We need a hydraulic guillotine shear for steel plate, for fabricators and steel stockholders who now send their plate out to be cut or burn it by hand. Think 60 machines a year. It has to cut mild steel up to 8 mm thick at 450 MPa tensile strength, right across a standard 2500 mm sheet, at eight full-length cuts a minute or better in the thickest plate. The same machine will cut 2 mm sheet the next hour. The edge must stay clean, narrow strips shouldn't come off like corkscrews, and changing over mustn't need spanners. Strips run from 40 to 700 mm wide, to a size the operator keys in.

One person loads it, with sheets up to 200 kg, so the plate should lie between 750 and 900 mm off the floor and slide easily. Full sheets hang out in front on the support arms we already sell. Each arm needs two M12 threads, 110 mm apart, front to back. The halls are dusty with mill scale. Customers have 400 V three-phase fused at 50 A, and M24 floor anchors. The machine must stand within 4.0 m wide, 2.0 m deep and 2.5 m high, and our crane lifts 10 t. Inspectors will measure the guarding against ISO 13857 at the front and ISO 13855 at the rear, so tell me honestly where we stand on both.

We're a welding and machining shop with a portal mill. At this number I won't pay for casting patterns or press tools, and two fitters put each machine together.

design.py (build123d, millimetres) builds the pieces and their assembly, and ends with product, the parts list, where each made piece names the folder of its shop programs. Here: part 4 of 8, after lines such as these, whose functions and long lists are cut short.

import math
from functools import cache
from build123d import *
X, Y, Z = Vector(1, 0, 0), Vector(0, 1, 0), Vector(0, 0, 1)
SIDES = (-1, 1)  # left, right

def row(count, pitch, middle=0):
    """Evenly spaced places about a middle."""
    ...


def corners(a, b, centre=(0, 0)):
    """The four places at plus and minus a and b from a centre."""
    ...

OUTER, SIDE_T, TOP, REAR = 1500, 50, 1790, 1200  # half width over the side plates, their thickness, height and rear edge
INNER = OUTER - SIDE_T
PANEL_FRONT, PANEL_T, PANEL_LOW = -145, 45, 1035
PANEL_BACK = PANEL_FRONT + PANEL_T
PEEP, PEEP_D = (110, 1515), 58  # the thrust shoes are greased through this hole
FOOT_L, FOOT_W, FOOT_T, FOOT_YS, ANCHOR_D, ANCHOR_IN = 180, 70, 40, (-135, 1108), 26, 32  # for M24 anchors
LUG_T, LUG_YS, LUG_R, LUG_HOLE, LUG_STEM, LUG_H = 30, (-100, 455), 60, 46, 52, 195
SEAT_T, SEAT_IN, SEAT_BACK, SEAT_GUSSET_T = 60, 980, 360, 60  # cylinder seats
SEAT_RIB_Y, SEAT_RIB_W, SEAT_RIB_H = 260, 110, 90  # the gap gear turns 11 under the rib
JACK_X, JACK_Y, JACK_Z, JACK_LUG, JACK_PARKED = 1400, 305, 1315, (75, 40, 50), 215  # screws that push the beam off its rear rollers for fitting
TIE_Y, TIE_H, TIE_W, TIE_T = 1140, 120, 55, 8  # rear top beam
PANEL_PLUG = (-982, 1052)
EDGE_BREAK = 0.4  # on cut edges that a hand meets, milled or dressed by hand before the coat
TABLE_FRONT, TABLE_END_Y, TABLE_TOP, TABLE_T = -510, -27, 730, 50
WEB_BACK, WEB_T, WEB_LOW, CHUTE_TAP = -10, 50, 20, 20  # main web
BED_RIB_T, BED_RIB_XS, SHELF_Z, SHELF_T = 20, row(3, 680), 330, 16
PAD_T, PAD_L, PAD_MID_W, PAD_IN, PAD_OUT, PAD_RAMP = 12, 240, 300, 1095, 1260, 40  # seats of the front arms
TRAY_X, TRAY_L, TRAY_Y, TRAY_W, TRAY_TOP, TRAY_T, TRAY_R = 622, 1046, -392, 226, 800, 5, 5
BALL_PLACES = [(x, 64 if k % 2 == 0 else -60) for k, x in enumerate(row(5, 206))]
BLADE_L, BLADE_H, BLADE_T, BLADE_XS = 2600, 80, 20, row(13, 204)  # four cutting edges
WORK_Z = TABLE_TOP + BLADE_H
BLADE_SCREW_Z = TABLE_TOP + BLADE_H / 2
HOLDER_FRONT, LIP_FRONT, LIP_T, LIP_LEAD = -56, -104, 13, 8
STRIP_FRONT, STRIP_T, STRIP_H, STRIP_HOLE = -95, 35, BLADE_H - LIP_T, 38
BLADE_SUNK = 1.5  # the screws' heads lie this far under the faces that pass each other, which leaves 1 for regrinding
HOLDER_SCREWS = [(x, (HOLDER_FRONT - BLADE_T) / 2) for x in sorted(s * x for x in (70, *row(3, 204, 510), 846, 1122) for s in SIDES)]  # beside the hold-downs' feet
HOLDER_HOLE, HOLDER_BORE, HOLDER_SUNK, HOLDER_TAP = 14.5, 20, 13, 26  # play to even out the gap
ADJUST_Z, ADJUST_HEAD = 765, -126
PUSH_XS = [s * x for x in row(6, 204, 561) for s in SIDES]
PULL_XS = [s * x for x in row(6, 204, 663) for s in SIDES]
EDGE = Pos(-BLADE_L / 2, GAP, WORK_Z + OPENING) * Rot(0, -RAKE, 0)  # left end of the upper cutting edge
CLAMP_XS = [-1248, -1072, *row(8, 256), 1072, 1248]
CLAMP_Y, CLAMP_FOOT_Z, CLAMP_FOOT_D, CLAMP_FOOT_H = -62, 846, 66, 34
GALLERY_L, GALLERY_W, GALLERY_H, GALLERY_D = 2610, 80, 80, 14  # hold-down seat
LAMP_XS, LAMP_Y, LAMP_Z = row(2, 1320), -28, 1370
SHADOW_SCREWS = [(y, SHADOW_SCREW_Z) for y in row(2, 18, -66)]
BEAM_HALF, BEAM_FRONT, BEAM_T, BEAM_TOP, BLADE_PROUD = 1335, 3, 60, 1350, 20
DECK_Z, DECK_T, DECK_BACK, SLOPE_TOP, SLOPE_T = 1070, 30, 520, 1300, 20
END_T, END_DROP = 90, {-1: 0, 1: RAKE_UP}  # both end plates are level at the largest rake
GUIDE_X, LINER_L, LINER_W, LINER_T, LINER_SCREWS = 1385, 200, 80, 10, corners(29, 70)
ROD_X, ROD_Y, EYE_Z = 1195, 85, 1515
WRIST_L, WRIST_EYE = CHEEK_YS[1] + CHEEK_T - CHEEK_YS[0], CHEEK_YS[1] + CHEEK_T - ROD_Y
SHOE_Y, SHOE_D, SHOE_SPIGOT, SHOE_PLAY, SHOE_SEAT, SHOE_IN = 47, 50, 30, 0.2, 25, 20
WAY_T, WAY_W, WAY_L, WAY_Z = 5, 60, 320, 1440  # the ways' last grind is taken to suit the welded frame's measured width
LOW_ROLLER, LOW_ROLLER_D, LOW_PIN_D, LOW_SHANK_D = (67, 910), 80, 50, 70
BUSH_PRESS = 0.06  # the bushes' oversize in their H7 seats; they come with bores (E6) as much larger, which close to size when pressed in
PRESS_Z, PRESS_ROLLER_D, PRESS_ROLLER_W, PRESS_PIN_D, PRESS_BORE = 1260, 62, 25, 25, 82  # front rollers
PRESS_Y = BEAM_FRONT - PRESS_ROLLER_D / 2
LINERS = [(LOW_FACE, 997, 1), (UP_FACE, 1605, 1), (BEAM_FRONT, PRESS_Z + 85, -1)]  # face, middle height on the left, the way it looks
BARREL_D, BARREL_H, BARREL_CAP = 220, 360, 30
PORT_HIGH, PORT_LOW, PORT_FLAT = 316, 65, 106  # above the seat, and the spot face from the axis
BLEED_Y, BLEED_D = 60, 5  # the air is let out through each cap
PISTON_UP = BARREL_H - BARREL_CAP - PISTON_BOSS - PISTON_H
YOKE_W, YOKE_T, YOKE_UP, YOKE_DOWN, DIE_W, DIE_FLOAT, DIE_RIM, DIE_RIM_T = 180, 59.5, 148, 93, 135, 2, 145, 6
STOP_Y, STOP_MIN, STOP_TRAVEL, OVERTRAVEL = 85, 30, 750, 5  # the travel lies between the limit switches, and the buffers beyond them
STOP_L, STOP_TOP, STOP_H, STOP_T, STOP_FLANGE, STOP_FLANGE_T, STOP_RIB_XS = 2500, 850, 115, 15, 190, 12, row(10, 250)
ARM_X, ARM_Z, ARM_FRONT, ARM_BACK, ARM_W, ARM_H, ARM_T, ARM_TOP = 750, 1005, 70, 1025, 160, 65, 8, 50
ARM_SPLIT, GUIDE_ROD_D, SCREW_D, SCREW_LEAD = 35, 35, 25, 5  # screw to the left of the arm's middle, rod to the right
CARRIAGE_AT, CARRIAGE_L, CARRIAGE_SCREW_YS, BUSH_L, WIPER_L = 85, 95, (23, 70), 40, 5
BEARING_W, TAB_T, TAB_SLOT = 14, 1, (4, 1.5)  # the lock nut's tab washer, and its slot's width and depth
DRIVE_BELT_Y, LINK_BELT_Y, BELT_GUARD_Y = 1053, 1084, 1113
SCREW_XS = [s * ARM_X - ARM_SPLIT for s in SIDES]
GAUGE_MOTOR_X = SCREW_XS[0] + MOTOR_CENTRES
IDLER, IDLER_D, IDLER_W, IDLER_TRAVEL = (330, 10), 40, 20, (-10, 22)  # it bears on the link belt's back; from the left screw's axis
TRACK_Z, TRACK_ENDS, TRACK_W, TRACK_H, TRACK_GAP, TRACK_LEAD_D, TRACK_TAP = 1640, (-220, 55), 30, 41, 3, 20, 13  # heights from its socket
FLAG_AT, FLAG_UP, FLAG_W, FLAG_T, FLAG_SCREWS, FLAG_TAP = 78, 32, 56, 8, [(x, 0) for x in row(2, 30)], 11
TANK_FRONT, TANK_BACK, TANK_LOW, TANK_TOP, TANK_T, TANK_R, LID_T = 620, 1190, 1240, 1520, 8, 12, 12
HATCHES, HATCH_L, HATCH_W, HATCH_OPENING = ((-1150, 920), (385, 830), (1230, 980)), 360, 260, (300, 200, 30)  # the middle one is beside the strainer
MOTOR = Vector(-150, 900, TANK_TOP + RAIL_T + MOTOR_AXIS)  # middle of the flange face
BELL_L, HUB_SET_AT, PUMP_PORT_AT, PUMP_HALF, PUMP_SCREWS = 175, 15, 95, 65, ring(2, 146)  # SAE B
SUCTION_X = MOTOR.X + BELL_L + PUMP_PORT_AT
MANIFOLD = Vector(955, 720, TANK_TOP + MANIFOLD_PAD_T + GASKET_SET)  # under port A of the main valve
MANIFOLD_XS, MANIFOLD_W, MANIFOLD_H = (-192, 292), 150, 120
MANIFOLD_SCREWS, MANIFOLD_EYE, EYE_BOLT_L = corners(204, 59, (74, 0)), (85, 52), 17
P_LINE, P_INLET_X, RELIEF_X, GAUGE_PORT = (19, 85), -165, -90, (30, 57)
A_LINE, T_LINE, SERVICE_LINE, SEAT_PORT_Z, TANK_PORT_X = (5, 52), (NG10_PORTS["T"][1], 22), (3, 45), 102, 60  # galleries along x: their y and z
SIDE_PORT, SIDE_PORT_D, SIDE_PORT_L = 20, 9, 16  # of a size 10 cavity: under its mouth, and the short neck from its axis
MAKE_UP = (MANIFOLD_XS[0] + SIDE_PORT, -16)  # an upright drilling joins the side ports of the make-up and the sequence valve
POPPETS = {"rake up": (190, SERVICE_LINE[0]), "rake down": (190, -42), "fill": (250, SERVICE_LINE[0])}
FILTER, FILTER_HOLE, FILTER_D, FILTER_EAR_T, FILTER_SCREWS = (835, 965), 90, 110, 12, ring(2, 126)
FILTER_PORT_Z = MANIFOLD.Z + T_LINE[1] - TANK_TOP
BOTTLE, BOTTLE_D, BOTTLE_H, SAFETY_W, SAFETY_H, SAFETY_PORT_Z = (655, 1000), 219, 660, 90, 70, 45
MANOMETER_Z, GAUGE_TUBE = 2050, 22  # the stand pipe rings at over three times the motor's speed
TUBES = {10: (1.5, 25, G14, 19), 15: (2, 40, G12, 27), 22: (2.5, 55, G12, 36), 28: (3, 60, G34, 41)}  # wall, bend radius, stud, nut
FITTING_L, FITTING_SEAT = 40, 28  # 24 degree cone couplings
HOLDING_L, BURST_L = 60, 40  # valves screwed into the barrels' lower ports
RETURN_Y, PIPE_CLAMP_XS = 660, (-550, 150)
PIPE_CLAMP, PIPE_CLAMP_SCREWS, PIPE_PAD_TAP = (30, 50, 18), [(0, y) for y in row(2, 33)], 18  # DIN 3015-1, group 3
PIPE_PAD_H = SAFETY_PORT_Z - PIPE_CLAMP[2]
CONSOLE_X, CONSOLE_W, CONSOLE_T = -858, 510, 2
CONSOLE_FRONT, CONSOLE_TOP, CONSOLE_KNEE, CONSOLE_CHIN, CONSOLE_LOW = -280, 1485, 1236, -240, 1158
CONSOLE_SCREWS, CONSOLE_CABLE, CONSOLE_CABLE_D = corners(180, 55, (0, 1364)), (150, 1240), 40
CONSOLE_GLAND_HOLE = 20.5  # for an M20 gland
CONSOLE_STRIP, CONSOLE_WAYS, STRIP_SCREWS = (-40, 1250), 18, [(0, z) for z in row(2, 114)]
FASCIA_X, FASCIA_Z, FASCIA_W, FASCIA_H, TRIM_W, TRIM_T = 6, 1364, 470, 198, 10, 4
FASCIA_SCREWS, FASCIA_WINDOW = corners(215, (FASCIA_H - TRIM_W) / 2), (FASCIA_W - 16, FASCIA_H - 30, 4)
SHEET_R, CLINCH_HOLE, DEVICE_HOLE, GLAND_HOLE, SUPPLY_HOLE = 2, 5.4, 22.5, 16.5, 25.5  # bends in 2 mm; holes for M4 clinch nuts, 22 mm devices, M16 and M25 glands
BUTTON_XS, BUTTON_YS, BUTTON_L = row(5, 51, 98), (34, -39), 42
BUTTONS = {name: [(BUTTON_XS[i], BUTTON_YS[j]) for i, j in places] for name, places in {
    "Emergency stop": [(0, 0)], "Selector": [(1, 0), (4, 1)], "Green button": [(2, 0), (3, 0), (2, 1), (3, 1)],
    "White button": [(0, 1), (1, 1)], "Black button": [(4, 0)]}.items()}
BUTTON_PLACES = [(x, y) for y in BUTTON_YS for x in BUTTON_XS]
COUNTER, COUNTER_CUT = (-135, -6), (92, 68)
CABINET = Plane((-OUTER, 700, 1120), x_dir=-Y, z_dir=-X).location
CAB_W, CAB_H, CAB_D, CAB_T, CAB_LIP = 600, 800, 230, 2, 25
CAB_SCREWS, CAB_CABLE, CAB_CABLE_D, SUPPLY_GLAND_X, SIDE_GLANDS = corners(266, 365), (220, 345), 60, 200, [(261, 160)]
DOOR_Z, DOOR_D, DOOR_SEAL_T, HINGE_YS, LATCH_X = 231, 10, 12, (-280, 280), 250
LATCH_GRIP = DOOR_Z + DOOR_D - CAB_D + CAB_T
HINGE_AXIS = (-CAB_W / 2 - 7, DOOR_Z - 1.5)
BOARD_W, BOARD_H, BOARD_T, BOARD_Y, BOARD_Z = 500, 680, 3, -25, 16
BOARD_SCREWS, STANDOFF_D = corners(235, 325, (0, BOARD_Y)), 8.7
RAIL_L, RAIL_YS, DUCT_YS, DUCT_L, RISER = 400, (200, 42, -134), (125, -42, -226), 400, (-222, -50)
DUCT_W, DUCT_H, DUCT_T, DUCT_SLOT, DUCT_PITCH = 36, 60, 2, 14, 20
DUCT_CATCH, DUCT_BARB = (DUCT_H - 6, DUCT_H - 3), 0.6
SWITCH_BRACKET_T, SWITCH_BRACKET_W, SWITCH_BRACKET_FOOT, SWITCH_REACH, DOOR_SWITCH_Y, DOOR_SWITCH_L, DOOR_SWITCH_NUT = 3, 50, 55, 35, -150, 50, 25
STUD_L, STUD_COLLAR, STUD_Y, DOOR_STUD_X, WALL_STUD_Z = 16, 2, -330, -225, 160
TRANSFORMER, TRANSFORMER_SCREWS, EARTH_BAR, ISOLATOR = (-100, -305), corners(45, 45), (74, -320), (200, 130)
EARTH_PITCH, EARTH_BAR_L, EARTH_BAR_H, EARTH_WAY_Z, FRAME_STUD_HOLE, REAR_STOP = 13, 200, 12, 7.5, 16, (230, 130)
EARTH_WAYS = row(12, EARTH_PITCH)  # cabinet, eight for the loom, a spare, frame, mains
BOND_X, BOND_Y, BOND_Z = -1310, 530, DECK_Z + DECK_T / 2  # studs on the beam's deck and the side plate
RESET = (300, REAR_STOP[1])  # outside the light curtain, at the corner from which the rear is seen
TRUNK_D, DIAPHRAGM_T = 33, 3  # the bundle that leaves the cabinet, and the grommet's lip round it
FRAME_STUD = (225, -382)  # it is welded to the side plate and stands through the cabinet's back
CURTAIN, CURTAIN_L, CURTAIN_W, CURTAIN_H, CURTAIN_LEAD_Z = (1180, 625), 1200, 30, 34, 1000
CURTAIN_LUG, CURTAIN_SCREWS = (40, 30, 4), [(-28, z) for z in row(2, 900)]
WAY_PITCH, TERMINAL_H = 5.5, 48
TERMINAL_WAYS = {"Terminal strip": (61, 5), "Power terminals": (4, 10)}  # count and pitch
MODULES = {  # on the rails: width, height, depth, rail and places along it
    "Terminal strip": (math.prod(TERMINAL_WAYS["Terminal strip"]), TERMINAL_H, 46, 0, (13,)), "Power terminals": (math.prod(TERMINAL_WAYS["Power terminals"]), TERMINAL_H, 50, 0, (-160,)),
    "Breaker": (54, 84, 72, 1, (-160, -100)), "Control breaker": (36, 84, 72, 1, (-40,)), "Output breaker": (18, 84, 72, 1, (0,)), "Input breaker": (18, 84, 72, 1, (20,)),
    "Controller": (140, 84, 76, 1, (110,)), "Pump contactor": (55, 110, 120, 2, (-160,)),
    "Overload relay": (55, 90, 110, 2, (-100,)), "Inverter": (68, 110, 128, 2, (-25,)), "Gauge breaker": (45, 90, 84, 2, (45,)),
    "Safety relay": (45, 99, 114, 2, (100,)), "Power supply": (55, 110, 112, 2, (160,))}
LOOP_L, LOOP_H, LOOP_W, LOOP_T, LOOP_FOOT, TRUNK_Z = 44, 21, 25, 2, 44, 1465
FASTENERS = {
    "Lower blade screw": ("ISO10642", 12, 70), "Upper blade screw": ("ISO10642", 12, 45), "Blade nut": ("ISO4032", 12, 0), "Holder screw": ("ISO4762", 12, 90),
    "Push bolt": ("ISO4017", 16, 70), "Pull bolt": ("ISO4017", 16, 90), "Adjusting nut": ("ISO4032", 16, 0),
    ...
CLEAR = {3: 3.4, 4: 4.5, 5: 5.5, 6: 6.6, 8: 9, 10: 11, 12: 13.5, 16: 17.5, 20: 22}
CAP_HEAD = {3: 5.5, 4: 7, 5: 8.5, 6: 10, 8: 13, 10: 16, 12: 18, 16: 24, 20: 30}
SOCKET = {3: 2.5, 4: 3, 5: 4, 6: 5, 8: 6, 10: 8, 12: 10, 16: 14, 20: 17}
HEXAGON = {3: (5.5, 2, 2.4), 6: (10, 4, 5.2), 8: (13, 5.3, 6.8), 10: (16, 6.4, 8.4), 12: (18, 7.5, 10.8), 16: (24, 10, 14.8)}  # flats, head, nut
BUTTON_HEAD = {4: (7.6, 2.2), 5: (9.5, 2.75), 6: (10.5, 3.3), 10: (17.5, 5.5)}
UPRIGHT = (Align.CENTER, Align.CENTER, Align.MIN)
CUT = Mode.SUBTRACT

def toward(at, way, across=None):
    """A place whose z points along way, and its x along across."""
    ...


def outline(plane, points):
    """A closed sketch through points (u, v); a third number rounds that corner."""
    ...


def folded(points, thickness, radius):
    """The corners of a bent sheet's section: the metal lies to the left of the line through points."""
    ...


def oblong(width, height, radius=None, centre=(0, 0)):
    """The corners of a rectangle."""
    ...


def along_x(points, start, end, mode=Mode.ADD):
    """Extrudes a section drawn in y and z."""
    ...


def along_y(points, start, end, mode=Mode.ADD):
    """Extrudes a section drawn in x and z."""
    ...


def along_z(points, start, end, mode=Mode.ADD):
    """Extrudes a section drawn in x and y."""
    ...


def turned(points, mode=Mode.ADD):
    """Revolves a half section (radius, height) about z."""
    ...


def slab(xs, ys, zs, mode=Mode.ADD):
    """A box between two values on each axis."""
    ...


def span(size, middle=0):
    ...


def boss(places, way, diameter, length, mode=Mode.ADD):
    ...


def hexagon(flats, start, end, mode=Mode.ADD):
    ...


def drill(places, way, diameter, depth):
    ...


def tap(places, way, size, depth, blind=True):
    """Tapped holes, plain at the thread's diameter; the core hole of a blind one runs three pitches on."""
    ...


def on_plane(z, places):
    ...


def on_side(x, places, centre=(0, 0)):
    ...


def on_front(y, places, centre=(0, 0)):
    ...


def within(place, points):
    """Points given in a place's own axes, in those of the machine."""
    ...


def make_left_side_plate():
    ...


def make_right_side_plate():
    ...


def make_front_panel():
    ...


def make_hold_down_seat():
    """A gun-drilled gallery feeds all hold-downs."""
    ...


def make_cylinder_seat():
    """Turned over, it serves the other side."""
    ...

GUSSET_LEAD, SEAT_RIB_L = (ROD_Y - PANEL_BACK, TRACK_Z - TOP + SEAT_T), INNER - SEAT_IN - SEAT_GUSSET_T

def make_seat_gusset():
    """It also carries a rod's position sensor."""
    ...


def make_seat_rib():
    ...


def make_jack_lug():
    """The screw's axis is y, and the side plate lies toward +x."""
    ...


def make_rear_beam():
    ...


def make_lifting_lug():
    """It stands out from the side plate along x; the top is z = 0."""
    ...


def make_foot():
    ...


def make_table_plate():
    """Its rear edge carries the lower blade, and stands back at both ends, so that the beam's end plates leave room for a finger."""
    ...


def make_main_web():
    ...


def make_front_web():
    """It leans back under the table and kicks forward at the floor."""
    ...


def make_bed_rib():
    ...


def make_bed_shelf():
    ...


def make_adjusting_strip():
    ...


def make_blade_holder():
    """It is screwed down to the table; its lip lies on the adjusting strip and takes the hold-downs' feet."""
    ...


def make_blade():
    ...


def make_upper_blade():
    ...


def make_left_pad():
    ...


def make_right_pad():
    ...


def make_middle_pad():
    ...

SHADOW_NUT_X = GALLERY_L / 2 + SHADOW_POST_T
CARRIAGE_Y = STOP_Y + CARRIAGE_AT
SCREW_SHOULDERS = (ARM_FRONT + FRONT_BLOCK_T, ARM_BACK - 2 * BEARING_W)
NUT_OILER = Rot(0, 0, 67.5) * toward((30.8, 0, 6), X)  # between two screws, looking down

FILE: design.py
# Ports: the middle of the face, and the way out of it
def barrel_port(side, way, height):
    return Vector(side * ROD_X, ROD_Y, TOP + height) + way * PORT_FLAT, way


MASTER_TOP, MASTER_LOW, MASTER_RAKE = barrel_port(1, Y, PORT_HIGH), barrel_port(1, Y, PORT_LOW), barrel_port(1, -X, PORT_LOW)
SLAVE_TOP, SLAVE_LOW = barrel_port(-1, Y, PORT_HIGH), barrel_port(-1, Y, PORT_LOW)
BLEED_PORTS = {s: (Vector(s * ROD_X, ROD_Y + BLEED_Y, TOP + BARREL_H), Z) for s in SIDES}
CUT_PORT, CLAMP_PORT = [(MANIFOLD + (x, -MANIFOLD_W / 2, A_LINE[1]), -Y) for x in (MANIFOLD_XS[0] + SIDE_PORT, 0)]
TANK_PORT, FILTER_PORT = (MANIFOLD + (TANK_PORT_X, MANIFOLD_W / 2, T_LINE[1]), Y), (Vector(*FILTER, TANK_TOP + FILTER_PORT_Z) + Y * FILTER_D / 2, Y)
RAKE_PORT = MANIFOLD + (POPPETS["rake up"][0], -MANIFOLD_W / 2, SEAT_PORT_Z), -Y
FILL_PORT = MANIFOLD + (POPPETS["fill"][0], MANIFOLD_W / 2, SEAT_PORT_Z), Y
INLET_PORT, TEST_PORT = (MANIFOLD + (P_INLET_X, P_LINE[0], MANIFOLD_H), Z), (MANIFOLD + (*GAUGE_PORT, MANIFOLD_H), Z)
PUMP_PORT = Vector(SUCTION_X, MOTOR.Y, MOTOR.Z + PUMP_HALF), Z
GALLERY_PORT = Vector(MANIFOLD.X, CLAMP_Y, PANEL_LOW + GALLERY_H), Z
GALLERY_ENDS = [(Vector(s * GALLERY_L / 2, CLAMP_Y, PANEL_LOW + GALLERY_H / 2), X * s) for s in SIDES]
LINE_ENDS = [(MANIFOLD + (x, *line), X * s) for x, line, s in zip(MANIFOLD_XS, (P_LINE, T_LINE), SIDES)]
SMALL_ENDS = (MANIFOLD + (MANIFOLD_XS[1], *SERVICE_LINE), X), (MANIFOLD + (GAUGE_PORT[0], MANIFOLD_W / 2, P_LINE[1]), Y), (MANIFOLD + (*MAKE_UP, MANIFOLD_H), Z)
SAFETY_FRONT, SAFETY_BACK, SAFETY_SIDE = [(Vector(*BOTTLE, TANK_TOP + SAFETY_PORT_Z) + way * SAFETY_W / 2, way) for way in (-Y, Y, -X)]


def out(start, length):
    return start[0] + start[1] * length


MASTER_HOLD, SLAVE_HOLD, RAKE_HOLD = [(out(mouth, length), mouth[1]) for mouth, length in ((MASTER_LOW, HOLDING_L), (SLAVE_LOW, HOLDING_L), (MASTER_RAKE, BURST_L))]
PIPES = {  # tube, first port, corners, second port
    "Feed pipe": (22, MASTER_TOP, [out(MASTER_TOP, 340), (980, 525, 1660), out(CUT_PORT, 120)], CUT_PORT),
    "Link pipe": (22, MASTER_HOLD, [out(MASTER_HOLD, 185), (830, 190, TOP + PORT_LOW), (-245, 190, TOP + PORT_LOW), out(SLAVE_TOP, 370)], SLAVE_TOP),
    "Return pipe": (22, SLAVE_HOLD, [out(SLAVE_HOLD, 140), (-ROD_X, RETURN_Y, SAFETY_FRONT[0].Z), (BOTTLE[0], RETURN_Y, SAFETY_FRONT[0].Z)], SAFETY_FRONT),
    "Hold-down pipe": (15, GALLERY_PORT, [out(GALLERY_PORT, 565), (MANIFOLD.X, 370, 1680), out(CLAMP_PORT, 145)], CLAMP_PORT),
    "Rake pipe": (10, RAKE_HOLD, [out(RAKE_HOLD, 90), out(RAKE_HOLD, 90) - Z * 100, out(RAKE_HOLD, 90) + (0, 315, -100), out(RAKE_PORT, 170)], RAKE_PORT),
    "Fill pipe": (10, FILL_PORT, [out(FILL_PORT, 350), out(SAFETY_BACK, 95)], SAFETY_BACK),
    "Tank pipe": (28, TANK_PORT, [out(TANK_PORT, 345), out(FILTER_PORT, 120)], FILTER_PORT),
    "Pump pipe": (28, PUMP_PORT, [out(PUMP_PORT, 120), out(INLET_PORT, 223)], INLET_PORT)}


def pipe(name):
    """Bent steel tube; its first end is the origin."""
    tube, first, between, second = PIPES[name]
    wall, radius = TUBES[tube][:2]
    start = out(first, FITTING_SEAT)
    with BuildPart() as line:
        with BuildLine():
            FilletPolyline(*[Vector(p) - start for p in (start, *between, out(second, FITTING_SEAT))], radius=radius)
        with BuildSketch(Plane((0, 0, 0), z_dir=first[1])):
            Circle(tube / 2)
            Circle(tube / 2 - wall, mode=CUT)
        sweep()
    return line.part


def make_feed_pipe():
    return pipe("Feed pipe")


def make_link_pipe():
    return pipe("Link pipe")


def make_return_pipe():
    return pipe("Return pipe")


def make_hold_down_pipe():
    return pipe("Hold-down pipe")


def make_rake_pipe():
    return pipe("Rake pipe")


def make_fill_pipe():
    return pipe("Fill pipe")


def make_pump_pipe():
    return pipe("Pump pipe")


def make_tank_pipe():
    return pipe("Tank pipe")


def make_clamp_pad():
    with BuildPart() as pad:
        Box(*PIPE_CLAMP[:2], PIPE_PAD_H, align=UPRIGHT)
        tap(on_plane(PIPE_PAD_H, PIPE_CLAMP_SCREWS), -Z, 6, PIPE_PAD_TAP)
    return pad.part


def make_pipe_clamp_half():
    """The pipe's axis is x; the two halves stand 0.6 apart, so that the screws bear on the pipe."""
    length, width, height = PIPE_CLAMP
    with BuildPart() as half:
        slab(span(length), span(width), (0.3, height))
        drill([(-length / 2, 0, 0)], X, PIPES["Return pipe"][0], length)
        drill(on_plane(0, PIPE_CLAMP_SCREWS), Z, CLEAR[6], height)
    return half.part


GAUGE_PIPE_L = MANOMETER_Z - 45 - 24 - out(TEST_PORT, FITTING_SEAT).Z


def make_gauge_pipe():
    return sleeve(GAUGE_TUBE - 2 * TUBES[GAUGE_TUBE][0], GAUGE_TUBE, GAUGE_PIPE_L)


# ======== Control console
CONSOLE_SIDE = [(PANEL_FRONT, CONSOLE_TOP), (CONSOLE_FRONT, CONSOLE_TOP), (CONSOLE_FRONT, CONSOLE_KNEE), (CONSOLE_CHIN, CONSOLE_LOW), (PANEL_FRONT, CONSOLE_LOW)]
FASCIA = toward((CONSOLE_X + FASCIA_X, CONSOLE_FRONT, FASCIA_Z), -Y, X)


def make_console_shell():
    with BuildPart() as shell:
        along_x(folded(CONSOLE_SIDE, CONSOLE_T, SHEET_R), *span(CONSOLE_W - 2 * CONSOLE_T))
        along_y(oblong(*FASCIA_WINDOW, (FASCIA_X, FASCIA_Z)), CONSOLE_FRONT, CONSOLE_FRONT + CONSOLE_T, CUT)
        drill(on_front(CONSOLE_FRONT, FASCIA_SCREWS, (FASCIA_X, FASCIA_Z)), Y, CLINCH_HOLE, CONSOLE_T)
    return shell.part


def make_console_cheek():
    with BuildPart() as cheek:
        along_x([CONSOLE_SIDE[0], *[(*p, SHEET_R + CONSOLE_T) for p in CONSOLE_SIDE[1:-1]], CONSOLE_SIDE[-1]], *span(CONSOLE_T))
    return cheek.part


def make_console_back():
    with BuildPart() as back:
        slab(span(CONSOLE_W - 2 * CONSOLE_T), (0, CONSOLE_T), (CONSOLE_LOW + CONSOLE_T, CONSOLE_TOP - CONSOLE_T))
        drill(on_front(0, CONSOLE_SCREWS), Y, CLEAR[6], CONSOLE_T)
        drill(on_front(0, [CONSOLE_CABLE]), Y, CONSOLE_GLAND_HOLE, CONSOLE_T)
        drill(on_front(0, STRIP_SCREWS, CONSOLE_STRIP), Y, CLEAR[4], CONSOLE_T)
    return back.part


def make_console_terminals():
    with BuildPart() as strip:
        slab(span(24), span(CONSOLE_WAYS * WAY_PITCH), (0, 26))
        slab(span(16), span(126), (0, 4))
        drill([(x, y, 26) for x in row(2, 12) for y in row(CONSOLE_WAYS, WAY_PITCH)], -Z, 3.5, 5)
        drill(on_plane(0, STRIP_SCREWS), Z, CLEAR[4], 4)
    return strip.part


def make_fascia():
    with BuildPart() as fascia:
        along_z(oblong(FASCIA_W, FASCIA_H, 2), 0, CONSOLE_T)
        along_z(oblong(*COUNTER_CUT, centre=COUNTER), 0, CONSOLE_T, CUT)
        drill(on_plane(0, BUTTON_PLACES), Z, DEVICE_HOLE, CONSOLE_T)
        drill(on_plane(0, FASCIA_SCREWS), Z, CLEAR[4], CONSOLE_T)
    return fascia.part


def make_fascia_trim():
    with BuildPart() as trim:
        along_z(oblong(FASCIA_W, FASCIA_H, 2), 0, TRIM_T)
        along_z(oblong(FASCIA_W - 2 * TRIM_W, FASCIA_H - 2 * TRIM_W, 2), 0, TRIM_T, CUT)
        chamfer(trim.edges().group_by(Axis.Z)[-1], EDGE_BREAK)
        drill(on_plane(0, FASCIA_SCREWS), Z, CLEAR[4], TRIM_T)
    return trim.part


def make_legend_plate():
    with BuildPart() as plate:
        along_z(oblong(46, 62, 2, (0, 8)), 0, 1)
        drill([(0, 0, 0)], Z, 22.5, 1)
    return plate.part


def operator(kind):
    """A one-piece 22 mm device with terminals at its back; its bezel's seat is z = 0."""
    with BuildPart() as head:
        turned([(0, -BUTTON_L), (10, -BUTTON_L), (10, -16), (11, -16), (11, 0), (14.5, 0), (14.5, 8), (13, 10), (11.5, 10), (11.5, 12, 1), (0, 12)])
        if kind == "mushroom":
            turned([(0, 12), (9, 12), (9, 20), (20, 20), (20, 30, 7), (0, 32)])
        if kind == "knob":
            along_z(oblong(8, 24, 3), 12, 26)
    return head.part


def make_counter():
    """It shows the back gauge's position and counts the cuts."""
    with BuildPart() as counter:
        along_z(oblong(112, 80, 3), 0, 18)
        along_z(oblong(76, 56, 2), 16.5, 18, CUT)
        slab(span(COUNTER_CUT[0] - 0.4), span(COUNTER_CUT[1] - 0.4), (-85, 0))
    return counter.part


def make_counter_glass():
    with BuildPart() as glass:
        along_z(oblong(76, 56, 2), 16.5, 17.8)
    return glass.part


def make_counter_clip():
    with BuildPart() as clip:
        slab(span(COUNTER_CUT[0] + 10), span(COUNTER_CUT[1] + 10), (-14, 0))
        slab(span(COUNTER_CUT[0] - 0.4), span(COUNTER_CUT[1] - 0.4), (-14, 0), CUT)
    return clip.part


def make_pedal_base():
    with BuildPart() as base:
        along_z(oblong(150, 100, 22), 0, 20)
        slab((-70, -50), span(60), (20, 34))
        boss([(-60, -44, 30)], Y, 6, 88)
    return base.part


def make_pedal_treadle():
    with BuildPart() as treadle:
        along_z(oblong(150, 100, 22), 27.5, 48)
        along_z(oblong(144, 88.2, 12), 27.5, 44, CUT)
        for s in SIDES:
            boss([(-60, s * 30.2, 30)], Y * s, 14, 14)
        drill([(-60, -44.1, 30)], Y, 6.1, 88.2)
    return treadle.part


# ======== Cabinet
CAB_SECTION = [(CAB_LIP - CAB_W / 2, CAB_D), (-CAB_W / 2, CAB_D), (-CAB_W / 2, 0), (CAB_W / 2, 0), (CAB_W / 2, CAB_D), (CAB_W / 2 - CAB_LIP, CAB_D)]
CAB_LIP_L = CAB_W - 2 * CAB_LIP - 1


def make_cabinet_body():
    x = CAB_W / 2
    with BuildPart() as body:
        along_y(folded(CAB_SECTION, CAB_T, SHEET_R), *span(CAB_H - 2 * CAB_T))
        drill(on_plane(0, CAB_SCREWS), Z, CLEAR[8], CAB_T)
        drill(on_plane(0, [CAB_CABLE]), Z, CAB_CABLE_D, CAB_T)
        drill(on_plane(0, BOARD_SCREWS), Z, STANDOFF_D, CAB_T)
        drill(on_plane(0, [FRAME_STUD]), Z, FRAME_STUD_HOLE, CAB_T)
        drill([(x, *ISOLATOR)], -X, DEVICE_HOLE, CAB_T)
        drill(on_side(-x, [REAR_STOP, RESET]), X, DEVICE_HOLE, CAB_T)
        drill(on_side(x, SIDE_GLANDS), -X, GLAND_HOLE, CAB_T)
    return body.part


def cabinet_end(gland):
    """Its outer face is y = 0."""
    with BuildPart() as end:
        slab(span(CAB_W), (-CAB_T, 0), (0, CAB_D - CAB_T - SHEET_R))
        along_x(folded([(0, CAB_D - 20), (0, CAB_D), (-CAB_LIP, CAB_D)], CAB_T, SHEET_R), *span(CAB_LIP_L))
        if gland:
            drill([(-SUPPLY_GLAND_X, 0, CAB_D / 2)], -Y, SUPPLY_HOLE, CAB_T)
    return end.part


def make_cabinet_roof():
    return cabinet_end(False)


def make_cabinet_floor():
    return cabinet_end(True)


def make_cabinet_door():
    x, y, bend = CAB_W / 2, CAB_H / 2, CAB_T + SHEET_R
    with BuildPart() as door:
        along_y(folded([(x, 0), (x, DOOR_D), (-x, DOOR_D), (-x, 0)], CAB_T, SHEET_R), bend - y, y - bend)
        along_x(folded([(y, 0), (y, DOOR_D), (-y, DOOR_D), (-y, 0)], CAB_T, SHEET_R), bend - x, x - bend)
        drill([(LATCH_X, 0, 0)], Z, DEVICE_HOLE, DOOR_D)
    return door.part


def make_door_seal():
    with BuildPart() as seal:
        along_z(oblong(CAB_W - 16, CAB_H - 16, 6), DOOR_D - CAB_T - DOOR_SEAL_T, DOOR_D - CAB_T)
        along_z(oblong(CAB_W - 44, CAB_H - 44, 3), DOOR_D - CAB_T - DOOR_SEAL_T, DOOR_D - CAB_T, CUT)
    return seal.part


def make_hinge_pin_leaf():
    """A weld-on hinge; its axis is y."""
    with BuildPart() as leaf:
        for s in SIDES:
            boss([(0, s * 15.1, 0)], Y * s, 12, 15)
            slab((2, 7), (s * 15.1, s * 30.1), (-28, -3))
            slab((-18, 0), (s * 15.1, s * 30.1), (-5, 0))  # door stop
        boss([(0, -16, 0)], Y, 6, 32)
    return leaf.part


def make_hinge_door_leaf():
    with BuildPart() as leaf:
        boss([(0, -15, 0)], Y, 12, 30)
        slab((2, 7), span(30), (2, 8))
        drill([(0, -15, 0)], Y, 6.1, 30)
    return leaf.part


def make_latch_barrel():
    with BuildPart() as barrel_body:
        turned([(6.05, 1 - LATCH_GRIP), (11, 1 - LATCH_GRIP), (11, 0), (14, 0), (14, 3), (12, 5), (6.05, 5)])
    return barrel_body.part


def make_latch_spindle():
    with BuildPart() as spindle:
        turned([(0, -LATCH_GRIP), (6, -LATCH_GRIP), (6, 5.1), (10, 5.1), (10, 8), (0, 8)])
        along_z(oblong(8, 38, 3), 8, 24)
        boss([(0, 0, 8)], Z, 17, 17)  # lock cylinder
        slab(span(2), span(8), (13, 25), CUT)  # keyway
        drill([(0, 0, -LATCH_GRIP)], Z, 6, 12)
    return spindle.part


def make_latch_cam():
    """The tongue and its screw; it hooks behind the cabinet's lip."""
    with BuildPart() as cam:
        along_z([(-10, -9, 8), (36, -9, 4), (36, 9, 4), (-10, 9, 8)], -4, 0)
        for s in SIDES:
            along_x([(s * 2, 0), (s * 9, 0), (s * 9, -3.2)], 14, 36, CUT)  # ramps that draw the door onto its gasket
        boss([(0, 0, 0)], Z, 6, 10)
        hexagon(10, -8, -4)
    return cam.part


def lock_nut(thread, flats, height):
    with BuildPart() as nut:
        hexagon(flats, 0, height)
        drill([(0, 0, 0)], Z, thread, height)
    return nut.part


def cable_gland(thread, cable):
    with BuildPart() as body:
        hexagon(thread + 5, 0, 5)
        turned([(0, -10), (thread / 2, -10), (thread / 2, 10), (thread / 2 + 2.5, 10), (thread / 2 + 2.5, 26, 4), (0, 26)])
        drill([(0, 0, -10)], Z, cable, 36)
    return body.part


def make_grommet():
    """It lines the hole through the cabinet's back and the side plate, and its diaphragm closes on the cables."""
    outer, length = CAB_CABLE_D / 2 + 0.7, CAB_T + SIDE_T
    with BuildPart() as grommet:
        turned([(outer - 3, -length), (outer, -length), (outer, 0), (outer + 3, 0), (outer + 3, DIAPHRAGM_T),
                (TRUNK_D / 2, DIAPHRAGM_T), (TRUNK_D / 2, 0), (outer - 3, 0)])
    return grommet.part


LOOP_SECTION = [(s * x, z) for s in SIDES for x, z in ((LOOP_L / 2, LOOP_H - LOOP_T), (LOOP_L / 2, 0), (LOOP_L / 2 + LOOP_FOOT, 0))[::s]]


def make_cable_loop():
    """A bridge of bent strip that cable ties go round."""
    with BuildPart() as loop:
        along_y(folded(LOOP_SECTION, LOOP_T, SHEET_R), *span(LOOP_W))
    return loop.part


RAIL_SCREWS = [(x, y) for y in RAIL_YS for x in row(2, RAIL_L - 14)]
DUCT_PLACES = [Pos(0, y, 0) for y in DUCT_YS]
RISER_PLACE = Pos(*RISER) * Rot(0, 0, 90)
DUCT_SCREWS = [(p.X, p.Y) for place in DUCT_PLACES + [RISER_PLACE] for p in within(place, [(x, 0, 0) for x in row(2, DUCT_L - 60)])]
EARTH_SCREWS = [(x, EARTH_BAR[1]) for x in row(2, EARTH_BAR_L - 20, EARTH_BAR[0])]
BOARD_TAPS = {4: RAIL_SCREWS + DUCT_SCREWS, 5: corners(*TRANSFORMER_SCREWS[-1], TRANSFORMER) + EARTH_SCREWS}
BOARD_FACE = BOARD_Z + BOARD_T


def make_mounting_plate():
    with BuildPart() as plate:
        along_z(oblong(BOARD_W, BOARD_H, 5, (0, BOARD_Y)), 0, BOARD_T)
        drill(on_plane(0, BOARD_SCREWS), Z, CLEAR[6], BOARD_T)
        for size, places in BOARD_TAPS.items():
            tap(on_plane(0, places), Z, size, BOARD_T, blind=False)
    return plate.part


def make_din_rail():
    with BuildPart() as rail:
        along_x([(-17.5, 7.5), (-17.5, 6.5), (-13.5, 6.5), (-13.5, 0), (13.5, 0), (13.5, 6.5), (17.5, 6.5), (17.5, 7.5), (12.5, 7.5), (12.5, 1), (-12.5, 1), (-12.5, 7.5)], *span(RAIL_L))
        drill([(x, 0, 0) for x in row(2, RAIL_L - 14)], Z, CLEAR[4], 1)
    return rail.part


def make_duct(branches=()):
    """Slotted duct; where another branches off, its fingers are snapped out."""
    with BuildPart() as duct:
        slab(span(DUCT_L), span(DUCT_W), (0, DUCT_H))
        slab(span(DUCT_L), span(DUCT_W - 2 * DUCT_T), (DUCT_T, DUCT_H), CUT)
        with Locations(*[(x, 0, DUCT_H) for x in row(DUCT_L // DUCT_PITCH - 1, DUCT_PITCH)]):
            Box(DUCT_SLOT, DUCT_W, 92, mode=CUT)
        for s in SIDES:
            slab(span(DUCT_L), (s * (DUCT_W / 2 - DUCT_BARB), s * DUCT_W), DUCT_CATCH, CUT)
        for x in branches:
            slab(span(2 * DUCT_PITCH + DUCT_SLOT, round(x / DUCT_PITCH) * DUCT_PITCH), (-DUCT_W, 0), (14, DUCT_H), CUT)
        drill([(x, 0, 0) for x in row(2, DUCT_L - 60)], Z, CLEAR[4], DUCT_T)
    return duct.part


def make_duct_cover():
    """It snaps over the duct's fingers."""
    side, barb, (low, high) = DUCT_W / 2 + 0.05, DUCT_W / 2 - DUCT_BARB + 0.1, DUCT_CATCH
    half = [(side, DUCT_H), (side, high - 0.1), (barb, high - 0.1), (barb, high - 1), (side, low), (side + 1.3, low), (side + 1.3, DUCT_H + 1.5, 1)]
    with BuildPart() as cover:
        along_x(half + [(-y, *rest) for y, *rest in half[::-1]], *span(DUCT_L))
    return cover.part


SWITCH_BRACKET = [(0, -SWITCH_BRACKET_FOOT), (0, 0), (-SWITCH_REACH - 11, 0)]


def make_switch_bracket():
    """It holds the door switch 2 mm from the shut door."""
    with BuildPart() as bracket:
        along_y(folded(SWITCH_BRACKET, SWITCH_BRACKET_T, SWITCH_BRACKET_T), *span(SWITCH_BRACKET_W))
        drill([(-SWITCH_REACH, 0, 0)], -Z, 12, SWITCH_BRACKET_T)  # M12 x 1
    return bracket.part


def rail_module(name):
    """A device that clips onto a 35 mm rail; the rail's top is z = 0."""
    width, height, depth = MODULES[name][:3]
    step, nose = height / 2 - min(14, height / 4), depth * 0.68
    with BuildPart() as device:
        along_x([(-height / 2, -4), (-17.7, -4), (-16.9, -1), (-17.5, -1), (-17.5, 0), (17.5, 0), (17.5, -1), (16.9, -1), (17.7, -4), (height / 2, -4), (height / 2, nose),
                 (step, nose), (step, depth), (-step, depth), (-step, nose), (-height / 2, nose)], *span(width - 0.4))
        for s in SIDES:
            for y in (16, 19):
                slab(span(width), (s * y, s * (y + 1.5)), (0 if y < 17 else -4, 14), CUT)  # the sprung catches
        poles = TERMINAL_WAYS[name][0] if name in TERMINAL_WAYS else round(width / 17)
        drill([(x, s * (step + height / 2) / 2, nose) for x in row(poles, width / poles) for s in SIDES], -Z, min(6, width / poles - 2), 5)  # terminal screws
    return device.part


def make_transformer():
    with BuildPart() as transformer:
        slab(span(110), span(110), (0, 3))
        slab(span(120), span(60), (3, 105))
        along_x(oblong(76, 66, 14, (0, 55)), *span(70))
        slab(span(90), span(24), (105, 125))
        drill(on_plane(0, TRANSFORMER_SCREWS), Z, CLEAR[5], 3)
    return transformer.part


def make_earth_bar():
    with BuildPart() as bar:
        Box(EARTH_BAR_L, 12, EARTH_BAR_H, align=UPRIGHT)
        drill([(x - EARTH_BAR[0], 0, 0) for x, _ in EARTH_SCREWS], Z, CLEAR[5], EARTH_BAR_H)
        drill([(x, -6, EARTH_WAY_Z) for x in EARTH_WAYS], Y, 5, 12)
        boss([(x, 0, EARTH_BAR_H) for x in EARTH_WAYS], Z, 7, 3)  # clamping screws
        slab(span(EARTH_WAYS[-1] - EARTH_WAYS[0] + 8), span(1.2), (EARTH_BAR_H + 1.5, EARTH_BAR_H + 3), CUT)
    return bar.part


def make_isolator_knob():
    with BuildPart() as knob:
        along_z(oblong(66, 66, 6), 0, 8)
        boss([(0, 0, 8)], Z, 48, 10)
        along_z(oblong(14, 56, 5), 18, 36)
        boss([(0, 0, 0)], -Z, 22, 16)
    return knob.part


def make_isolator():
    with BuildPart() as switch:
        slab(span(64), span(74), (-62, 0))
        drill([(0, 0, 0)], -Z, 22, 15)
    return switch.part


def make_curtain():
    """Sender or receiver of the light curtain, with its two clamps; its back is z = 0."""
    reach, width, thickness = CURTAIN_LUG
    with BuildPart() as curtain:
        along_y(oblong(CURTAIN_W, CURTAIN_H, 3, (0, CURTAIN_H / 2)), *span(CURTAIN_L))
        slab(span(CURTAIN_W / 2), span(CURTAIN_L - 10), (CURTAIN_H - 1, CURTAIN_H), CUT)  # window
        for _, y in CURTAIN_SCREWS:
            slab((-reach, 0), span(width, y), (0, thickness))
        drill(on_plane(0, CURTAIN_SCREWS), Z, CLEAR[5], thickness)
    return curtain.part


# ======== Standard parts
def sleeve(bore, outside, length):
    """Bushes, rings, seals and tube, from z = 0."""
    with BuildPart() as part:
        Cylinder(outside / 2, length, align=UPRIGHT)
        drill([(0, 0, 0)], Z, bore, length)
    return part.part


def bush(shaft, seat, length):
    """As it is delivered."""
    return sleeve(shaft + BUSH_PRESS, seat + BUSH_PRESS, length)


def o_ring(bore, cord):
    with BuildPart() as part:
        Torus((bore + cord) / 2, cord / 2)
    return part.part


def circlip(groove_d, outside, thickness):
    with BuildPart() as part:
        add(sleeve(groove_d, outside, thickness))
        slab((0, outside), span(6), (0, thickness), CUT)
    return part.part


def key(width, height, length):
    """DIN 6885 A; it lies along z and stands on x = 0."""
    with BuildPart() as part:
        along_x(oblong(width, length, width / 2, (0, length / 2)), 0, height)
    return part.part


def spring_pin(diameter, length):
    with BuildPart() as part:
        add(sleeve(0.6 * diameter, diameter + 0.08, length))
        slab((0, diameter), span(0.6), (0, length), CUT)
    return part.part


def dowel(diameter, length):
    """ISO 8734, m6."""
    with BuildPart() as part:
        Cylinder((diameter + 0.015) / 2, length, align=UPRIGHT)
        chamfer(part.edges().filter_by(GeomType.CIRCLE), 0.6)
    return part.part


def make_grease_nipple():
    """DIN 71412 A, M6."""
    with BuildPart() as part:
        hexagon(7, 0, 3)
        turned([(1, -5.5), (3, -5.5), (3, 3), (2.2, 5), (2.2, 6.5), (3.25, 7.5), (3.25, 8.3), (2, 10.5), (1, 10.5)])
        drill([(0, 0, 0)], Z, 2, 3)
    return part.part


def make_angled_nipple():
    """DIN 71412 C, M6; its head looks along x."""
    with BuildPart() as part:
        Box(9, 9, 12, align=UPRIGHT)
        boss([(0, 0, 0)], -Z, 6, 5.5)
        revolve(outline(Plane.XY.offset(8), [(4, 0), (4, 2.2), (9, 2.2), (10, 3.25), (10.8, 3.25), (13, 2), (13, 0)]), Axis((0, 0, 8), X))
        drill([(0, 0, -5.5)], Z, 2.5, 15)
        drill([(0, 0, 8)], X, 2, 13)
    return part.part


def make_eye_bolt():
    """DIN 580 M10."""
    with BuildPart() as part:
        turned([(0, -EYE_BOLT_L), (4.5, -EYE_BOLT_L), (5, 0.5 - EYE_BOLT_L), (5, 0), (12.5, 0), (12.5, 3), (7, 8), (0, 8)])
        with Locations((0, 0, 23)):
            Torus(17.5, 5, rotation=(90, 0, 0))
    return part.part


def earth_stud(through=0):
    """A weld stud, M6; its collar takes the ring terminal, and is taller by the sheet that it stands through."""
    collar, tip = through + STUD_COLLAR, through + STUD_L
    with BuildPart() as part:
        turned([(0, 0), (6, 0), (6, collar), (3, collar), (3, tip - 0.5), (2.5, tip), (0, tip)])
    return part.part


def clinch_nut():
    with BuildPart() as part:
        turned([(2, -0.9), (2.7, -0.9), (2.7, 0), (3.95, 0), (3.95, 2), (2, 2)])
    return part.part


@cache
def fastener(standard, size, length):
    """The face that bears on the work is z = 0, and a screw's shank points to -z."""
    radius = size / 2
    shank = [(0, -length), (radius - 0.5, -length), (radius, 0.5 - length)]
    with BuildPart() as part:
        if standard == "ISO4762":
            head = CAP_HEAD[size] / 2
            turned(shank + [(radius, 0), (head, 0), (head, 0.9 * size), (head - 0.1 * size, size), (0, size)])
            hexagon(SOCKET[size], 0.45 * size, size, CUT)
        elif standard == "ISO10642":
            turned(shank + [(radius, -0.62 * size), (1.12 * size, 0), (0, 0)])
            hexagon(SOCKET[size] * 0.8, -0.44 * size, 0, CUT)
        elif standard == "ISO7380":
            head, height = BUTTON_HEAD[size]
            turned(shank + [(radius, 0), (head / 2, 0), (head / 2, 0.15 * height), (0.42 * head, 0.6 * height), (0.22 * head, height), (0, height)])
            hexagon(SOCKET[size] * 0.7, 0.35 * height, height, CUT)
        elif standard == "ISO4026":
            turned(shank + [(radius, 0), (0, 0)])
            hexagon(size / 2, -0.6 * size, 0, CUT)
        elif standard == "ISO4017":
            hexagon(HEXAGON[size][0], 0, HEXAGON[size][1])
            turned(shank + [(radius, 0), (0, 0)])
        else:
            add(lock_nut(size, HEXAGON[size][0], HEXAGON[size][2]))
    return part.part


# ======== Assembly
PLACES = {}  # where each piece's copies stand, by the piece's name


def copies(name, piece, places):
    PLACES[name] = list(places)
    return [place * piece for place in PLACES[name]]


def fasteners(name, places):
    return copies(name, fastener(*FASTENERS[name]), places)


def heads(points, way):
    """Places for screws whose heads look along way."""
    return [toward(p, way) for p in points]


def nested(outer, inner):
    return [a * b for a in outer for b in inner]


def flat(z, points):
    return [Pos(x, y, z) for x, y in points]


def outward(x, centre):
    """A place on each side of the machine, with z pointing outward and x to the rear."""
    return [toward((s * x, *centre), X * s, Y) for s in SIDES]


CLAMPS = [Pos(x, CLAMP_Y, 0) for x in CLAMP_XS]
LAMPS = [Pos(x, LAMP_Y, LAMP_Z) for x in LAMP_XS]

SHADOW_WASHERS = [place for at in SHADOW_SCREWS for place in outward(SHADOW_NUT_X, at)]
TRAYS = [Pos(s * TRAY_X, TRAY_Y, TRAY_TOP) for s in SIDES]
BALLS = nested(TRAYS, flat(0, BALL_PLACES))
LINER_PLACES = [toward((s * GUIDE_X, face, middle - END_DROP[s]), Y * way, X) for s in SIDES for face, middle, way in LINERS]
WAYS = [toward((s * INNER, SHOE_Y, WAY_Z), X * -s, Y) for s in SIDES]
CYLINDERS = {s: Pos(s * ROD_X, ROD_Y, TOP) for s in SIDES}
PISTONS = {s: CYLINDERS[s] * Pos(0, 0, PISTON_UP - END_DROP[s]) for s in SIDES}
EYES = [toward((s * ROD_X, ROD_Y, EYE_Z), Y, -X) for s in SIDES]
WRISTS = [eye * Pos(0, 0, WRIST_EYE) for eye in EYES]
TRACKS = [toward((s * (SEAT_IN + SEAT_GUSSET_T), ROD_Y, TRACK_Z), X * s, Y * s) for s in SIDES]
FLAGS = [toward((s * (ROD_X - YOKE_W / 2), ROD_Y, EYE_Z + FLAG_AT), X * -s, Y * -s) for s in SIDES]
LOW_CAPS = [toward((s * OUTER, *LOW_ROLLER), X * s, Y * s) for s in SIDES]
HOUSINGS = [toward((s * GUIDE_X, PANEL_BACK, PRESS_Z), Y, X) for s in SIDES]
PRESS_ROLLERS = [toward((s * GUIDE_X, PRESS_Y, PRESS_Z), X) for s in SIDES]
ARMS = [Pos(s * ARM_X, 0, ARM_Z) for s in SIDES]
SCREWS = [toward((x, 0, ARM_Z), Y, X) for x in SCREW_XS]
RODS = [toward((s * ARM_X + ARM_SPLIT, 0, ARM_Z), Y, X) for s in SIDES]
NIPPLES = [*outward(BEAM_HALF + END_T, PEEP), *nested(SCREWS, [Pos(0, 0, CARRIAGE_Y + CARRIAGE_L) * NUT_OILER])]
BEARING_YS = (SCREW_SHOULDERS[0] - BEARING_W, SCREW_SHOULDERS[1], SCREW_SHOULDERS[1] + BEARING_W)
GAUGE_MOTOR = toward((GAUGE_MOTOR_X, ARM_BACK, ARM_Z), Y, X)
IDLER_AXIS = SCREWS[0] * Pos(IDLER[0], -IDLER[1], 0)
MOTOR_PULLEY = GAUGE_MOTOR * Pos(0, 0, DRIVE_BELT_Y - ARM_BACK)
PULLEYS = [SCREWS[0] * Pos(0, 0, DRIVE_BELT_Y), *nested(SCREWS, [Pos(0, 0, LINK_BELT_Y)])]
STOP = Pos(0, STOP_Y, STOP_TOP)
PUMP_AXIS = toward(MOTOR, X, Y)
COUPLING = PUMP_AXIS * Pos(0, 0, 110), toward(MOTOR + X * 134, -X, Y)  # the faces of its two hubs
SUCTION_TOP = MOTOR.Z - PUMP_HALF + 20
HATCH_PLACES = flat(TANK_TOP, HATCHES)
BLOCK = Pos(MANIFOLD)
PIPE_CLAMPS = [Pos(x, RETURN_Y, TANK_TOP + SAFETY_PORT_Z) for x in PIPE_CLAMP_XS]
CONSOLE_TERMINALS = toward((CONSOLE_X + CONSOLE_STRIP[0], PANEL_FRONT - CONSOLE_T, CONSOLE_STRIP[1]), -Y, X)
CONSOLE_GLAND = heads(on_front(PANEL_FRONT, [CONSOLE_CABLE], (CONSOLE_X, 0)), Y)
BOARD = CABINET * Pos(0, 0, BOARD_FACE)
LATCH = CABINET * Pos(LATCH_X, 0, DOOR_Z + DOOR_D)
HINGES = [CABINET * Pos(HINGE_AXIS[0], y, HINGE_AXIS[1]) for y in HINGE_YS]
DOOR_INSIDE = DOOR_Z + DOOR_D - CAB_T
DOOR_SWITCH = CABINET * toward((CAB_W / 2 - CAB_T - SWITCH_REACH, DOOR_SWITCH_Y, DOOR_INSIDE - 2), -Z, Y)
EARTH_STUDS = [CABINET * toward((CAB_T - CAB_W / 2, STUD_Y, WALL_STUD_Z), X), CABINET * toward((DOOR_STUD_X, STUD_Y, DOOR_INSIDE), -Z),
               CABINET * toward((EARTH_BAR[0] + EARTH_WAYS[0], CAB_T - CAB_H / 2, CAB_D / 2), Y), CABINET * Pos(*FRAME_STUD, CAB_T)]
BOND_STUDS = [toward((-INNER, BOND_Y, BOND_Z), X), toward((BOND_X, DECK_BACK, BOND_Z), Y)]
REAR_STOP_PLACE, RESET_PLACE = (CABINET * toward((-CAB_W / 2, *at), -X, Z) for at in (REAR_STOP, RESET))
ISOLATOR_PLACE = CABINET * toward((CAB_W / 2, *ISOLATOR), X, Z)
SUPPLY_GLAND = [CABINET * toward((SUPPLY_GLAND_X, -CAB_H / 2, CAB_D / 2), -Y)]
GLANDS = nested([CABINET], heads(on_side(CAB_W / 2, SIDE_GLANDS), X))
CURTAINS = [toward((s * INNER, *CURTAIN), X * -s, Y) for s in SIDES]
FITTINGS = {22: [MASTER_TOP, MASTER_HOLD, SLAVE_TOP, SLAVE_HOLD, CUT_PORT, SAFETY_FRONT, TEST_PORT], 15: [GALLERY_PORT, CLAMP_PORT],
            10: [RAKE_HOLD, RAKE_PORT, FILL_PORT, SAFETY_BACK], 28: [PUMP_PORT, INLET_PORT, TANK_PORT, FILTER_PORT]}


def pipe_place(name):
    return [Pos(out(PIPES[name][1], FITTING_SEAT))]


def on_rail(name):
    rail, xs = MODULES[name][3:]
    return copies(name, rail_module(name), nested([BOARD], [Pos(x, RAIL_YS[rail], 7.5) for x in xs]))


def on_fascia(name, kind):
    return copies(name, operator(kind), nested([FASCIA], flat(CONSOLE_T + 1, BUTTONS[name])))


if __name__ == "__main__":
    assembly = Compound(children=[
        # Frame
        *copies("Left side plate", make_left_side_plate(), [Pos(-INNER, 0, 0)]),  # Left side plate
        *copies("Right side plate", make_right_side_plate(), [Pos(INNER, 0, 0)]),  # Right side plate
        *copies("Front panel", make_front_panel(), [Pos(0, PANEL_FRONT, 0)]),  # Front panel
        *fasteners("Panel screw", heads(on_front(PANEL_FRONT, [PANEL_PLUG]), -Y)),  # Panel screw
        *copies("Hold-down seat", make_hold_down_seat(), [Pos(0, CLAMP_Y, PANEL_LOW)]),  # Hold-down seat
        *copies("Cylinder seat", make_cylinder_seat(), [Pos(s * ROD_X, ROD_Y, TOP - SEAT_T / 2) * Rot(0, 90 - 90 * s, 0) for s in SIDES]),  # Cylinder seat
        *copies("Seat gusset", make_seat_gusset(), [Pos(s * (SEAT_IN + SEAT_GUSSET_T / 2), PANEL_BACK, TOP - SEAT_T) for s in SIDES]),  # Seat gusset
        *copies("Seat rib", make_seat_rib(), [Pos(s * (INNER - SEAT_RIB_L / 2), SEAT_RIB_Y, TOP - SEAT_T) for s in SIDES]),  # Seat rib
        *copies("Jack lug", make_jack_lug(), [Pos(s * JACK_X, JACK_Y, JACK_Z) * Rot(0, 90 - 90 * s, 0) for s in SIDES]),  # Jack lug
        *fasteners("Jack screw", heads([(s * JACK_X, JACK_PARKED + FASTENERS["Jack screw"][2], JACK_Z) for s in SIDES], Y)),  # Jack screw
        *fasteners("Jack nut", heads([(s * JACK_X, JACK_Y + JACK_LUG[1], JACK_Z) for s in SIDES], Y)),  # Jack nut
        *copies("Rear beam", make_rear_beam(), [Pos(0, TIE_Y, TOP)]),  # Rear beam
        *copies("Lifting lug", make_lifting_lug(), [Pos(s * OUTER, y + LUG_T / 2, TOP) * Rot(0, 0, 90 - 90 * s) for s in SIDES for y in LUG_YS]),  # Lifting lug
        *copies("Foot", make_foot(), [Pos(s * (OUTER + FOOT_W / 2), y, 0) * Rot(0, 0, 180 * k) for s in SIDES for k, y in enumerate(FOOT_YS)]),  # Foot
        # Bed and table
        *copies("Table plate", make_table_plate(), [Pos(0, 0, TABLE_TOP)]),  # Table plate
        *copies("Main web", make_main_web(), [Pos(0, WEB_BACK, 0)]),  # Main web
        *copies("Front web", make_front_web(), [Pos()]),  # Front web
        *copies("Bed rib", make_bed_rib(), [Pos(x, 0, 0) for x in BED_RIB_XS]),  # Bed rib
        *copies("Bed shelf", make_bed_shelf(), [Pos(0, 0, SHELF_Z)]),  # Bed shelf
        *copies("Adjusting strip", make_adjusting_strip(), [Pos(0, STRIP_FRONT, TABLE_TOP)]),  # Adjusting strip
        *copies("Blade holder", make_blade_holder(), [Pos(0, 0, TABLE_TOP)]),  # Blade holder
        *fasteners("Holder screw", flat(WORK_Z - HOLDER_SUNK, HOLDER_SCREWS)),  # Holder screw
        *copies("Blade", make_blade(), [Pos(0, -BLADE_T / 2, BLADE_SCREW_Z)]),  # Blade
        *copies("Upper blade", make_upper_blade(), [EDGE * Pos(BLADE_L / 2, BLADE_T / 2, BLADE_H / 2)]),  # Upper blade
        *fasteners("Lower blade screw", heads([(x, -BLADE_SUNK, BLADE_SCREW_Z) for x in BLADE_XS], Y)),  # Lower blade screw
        *fasteners("Blade nut", heads([(x, HOLDER_FRONT, BLADE_SCREW_Z) for x in BLADE_XS], -Y)),  # Blade nut
        *fasteners("Push bolt", heads([(x, ADJUST_HEAD, ADJUST_Z) for x in PUSH_XS], -Y)),  # Push bolt
        *fasteners("Pull bolt", heads([(x, ADJUST_HEAD, ADJUST_Z) for x in PULL_XS], -Y)),  # Pull bolt
        *fasteners("Adjusting nut", heads([(x, STRIP_FRONT, ADJUST_Z) for x in PUSH_XS + PULL_XS], -Y)),  # Adjusting nut
        *copies("Left pad", make_left_pad(), [Pos(-PAD_IN, TABLE_FRONT, TABLE_TOP)]),  # Left pad
        *copies("Middle pad", make_middle_pad(), [Pos(0, TABLE_FRONT, TABLE_TOP)]),  # Middle pad
        *copies("Right pad", make_right_pad(), [Pos(PAD_IN, TABLE_FRONT, TABLE_TOP)]),  # Right pad
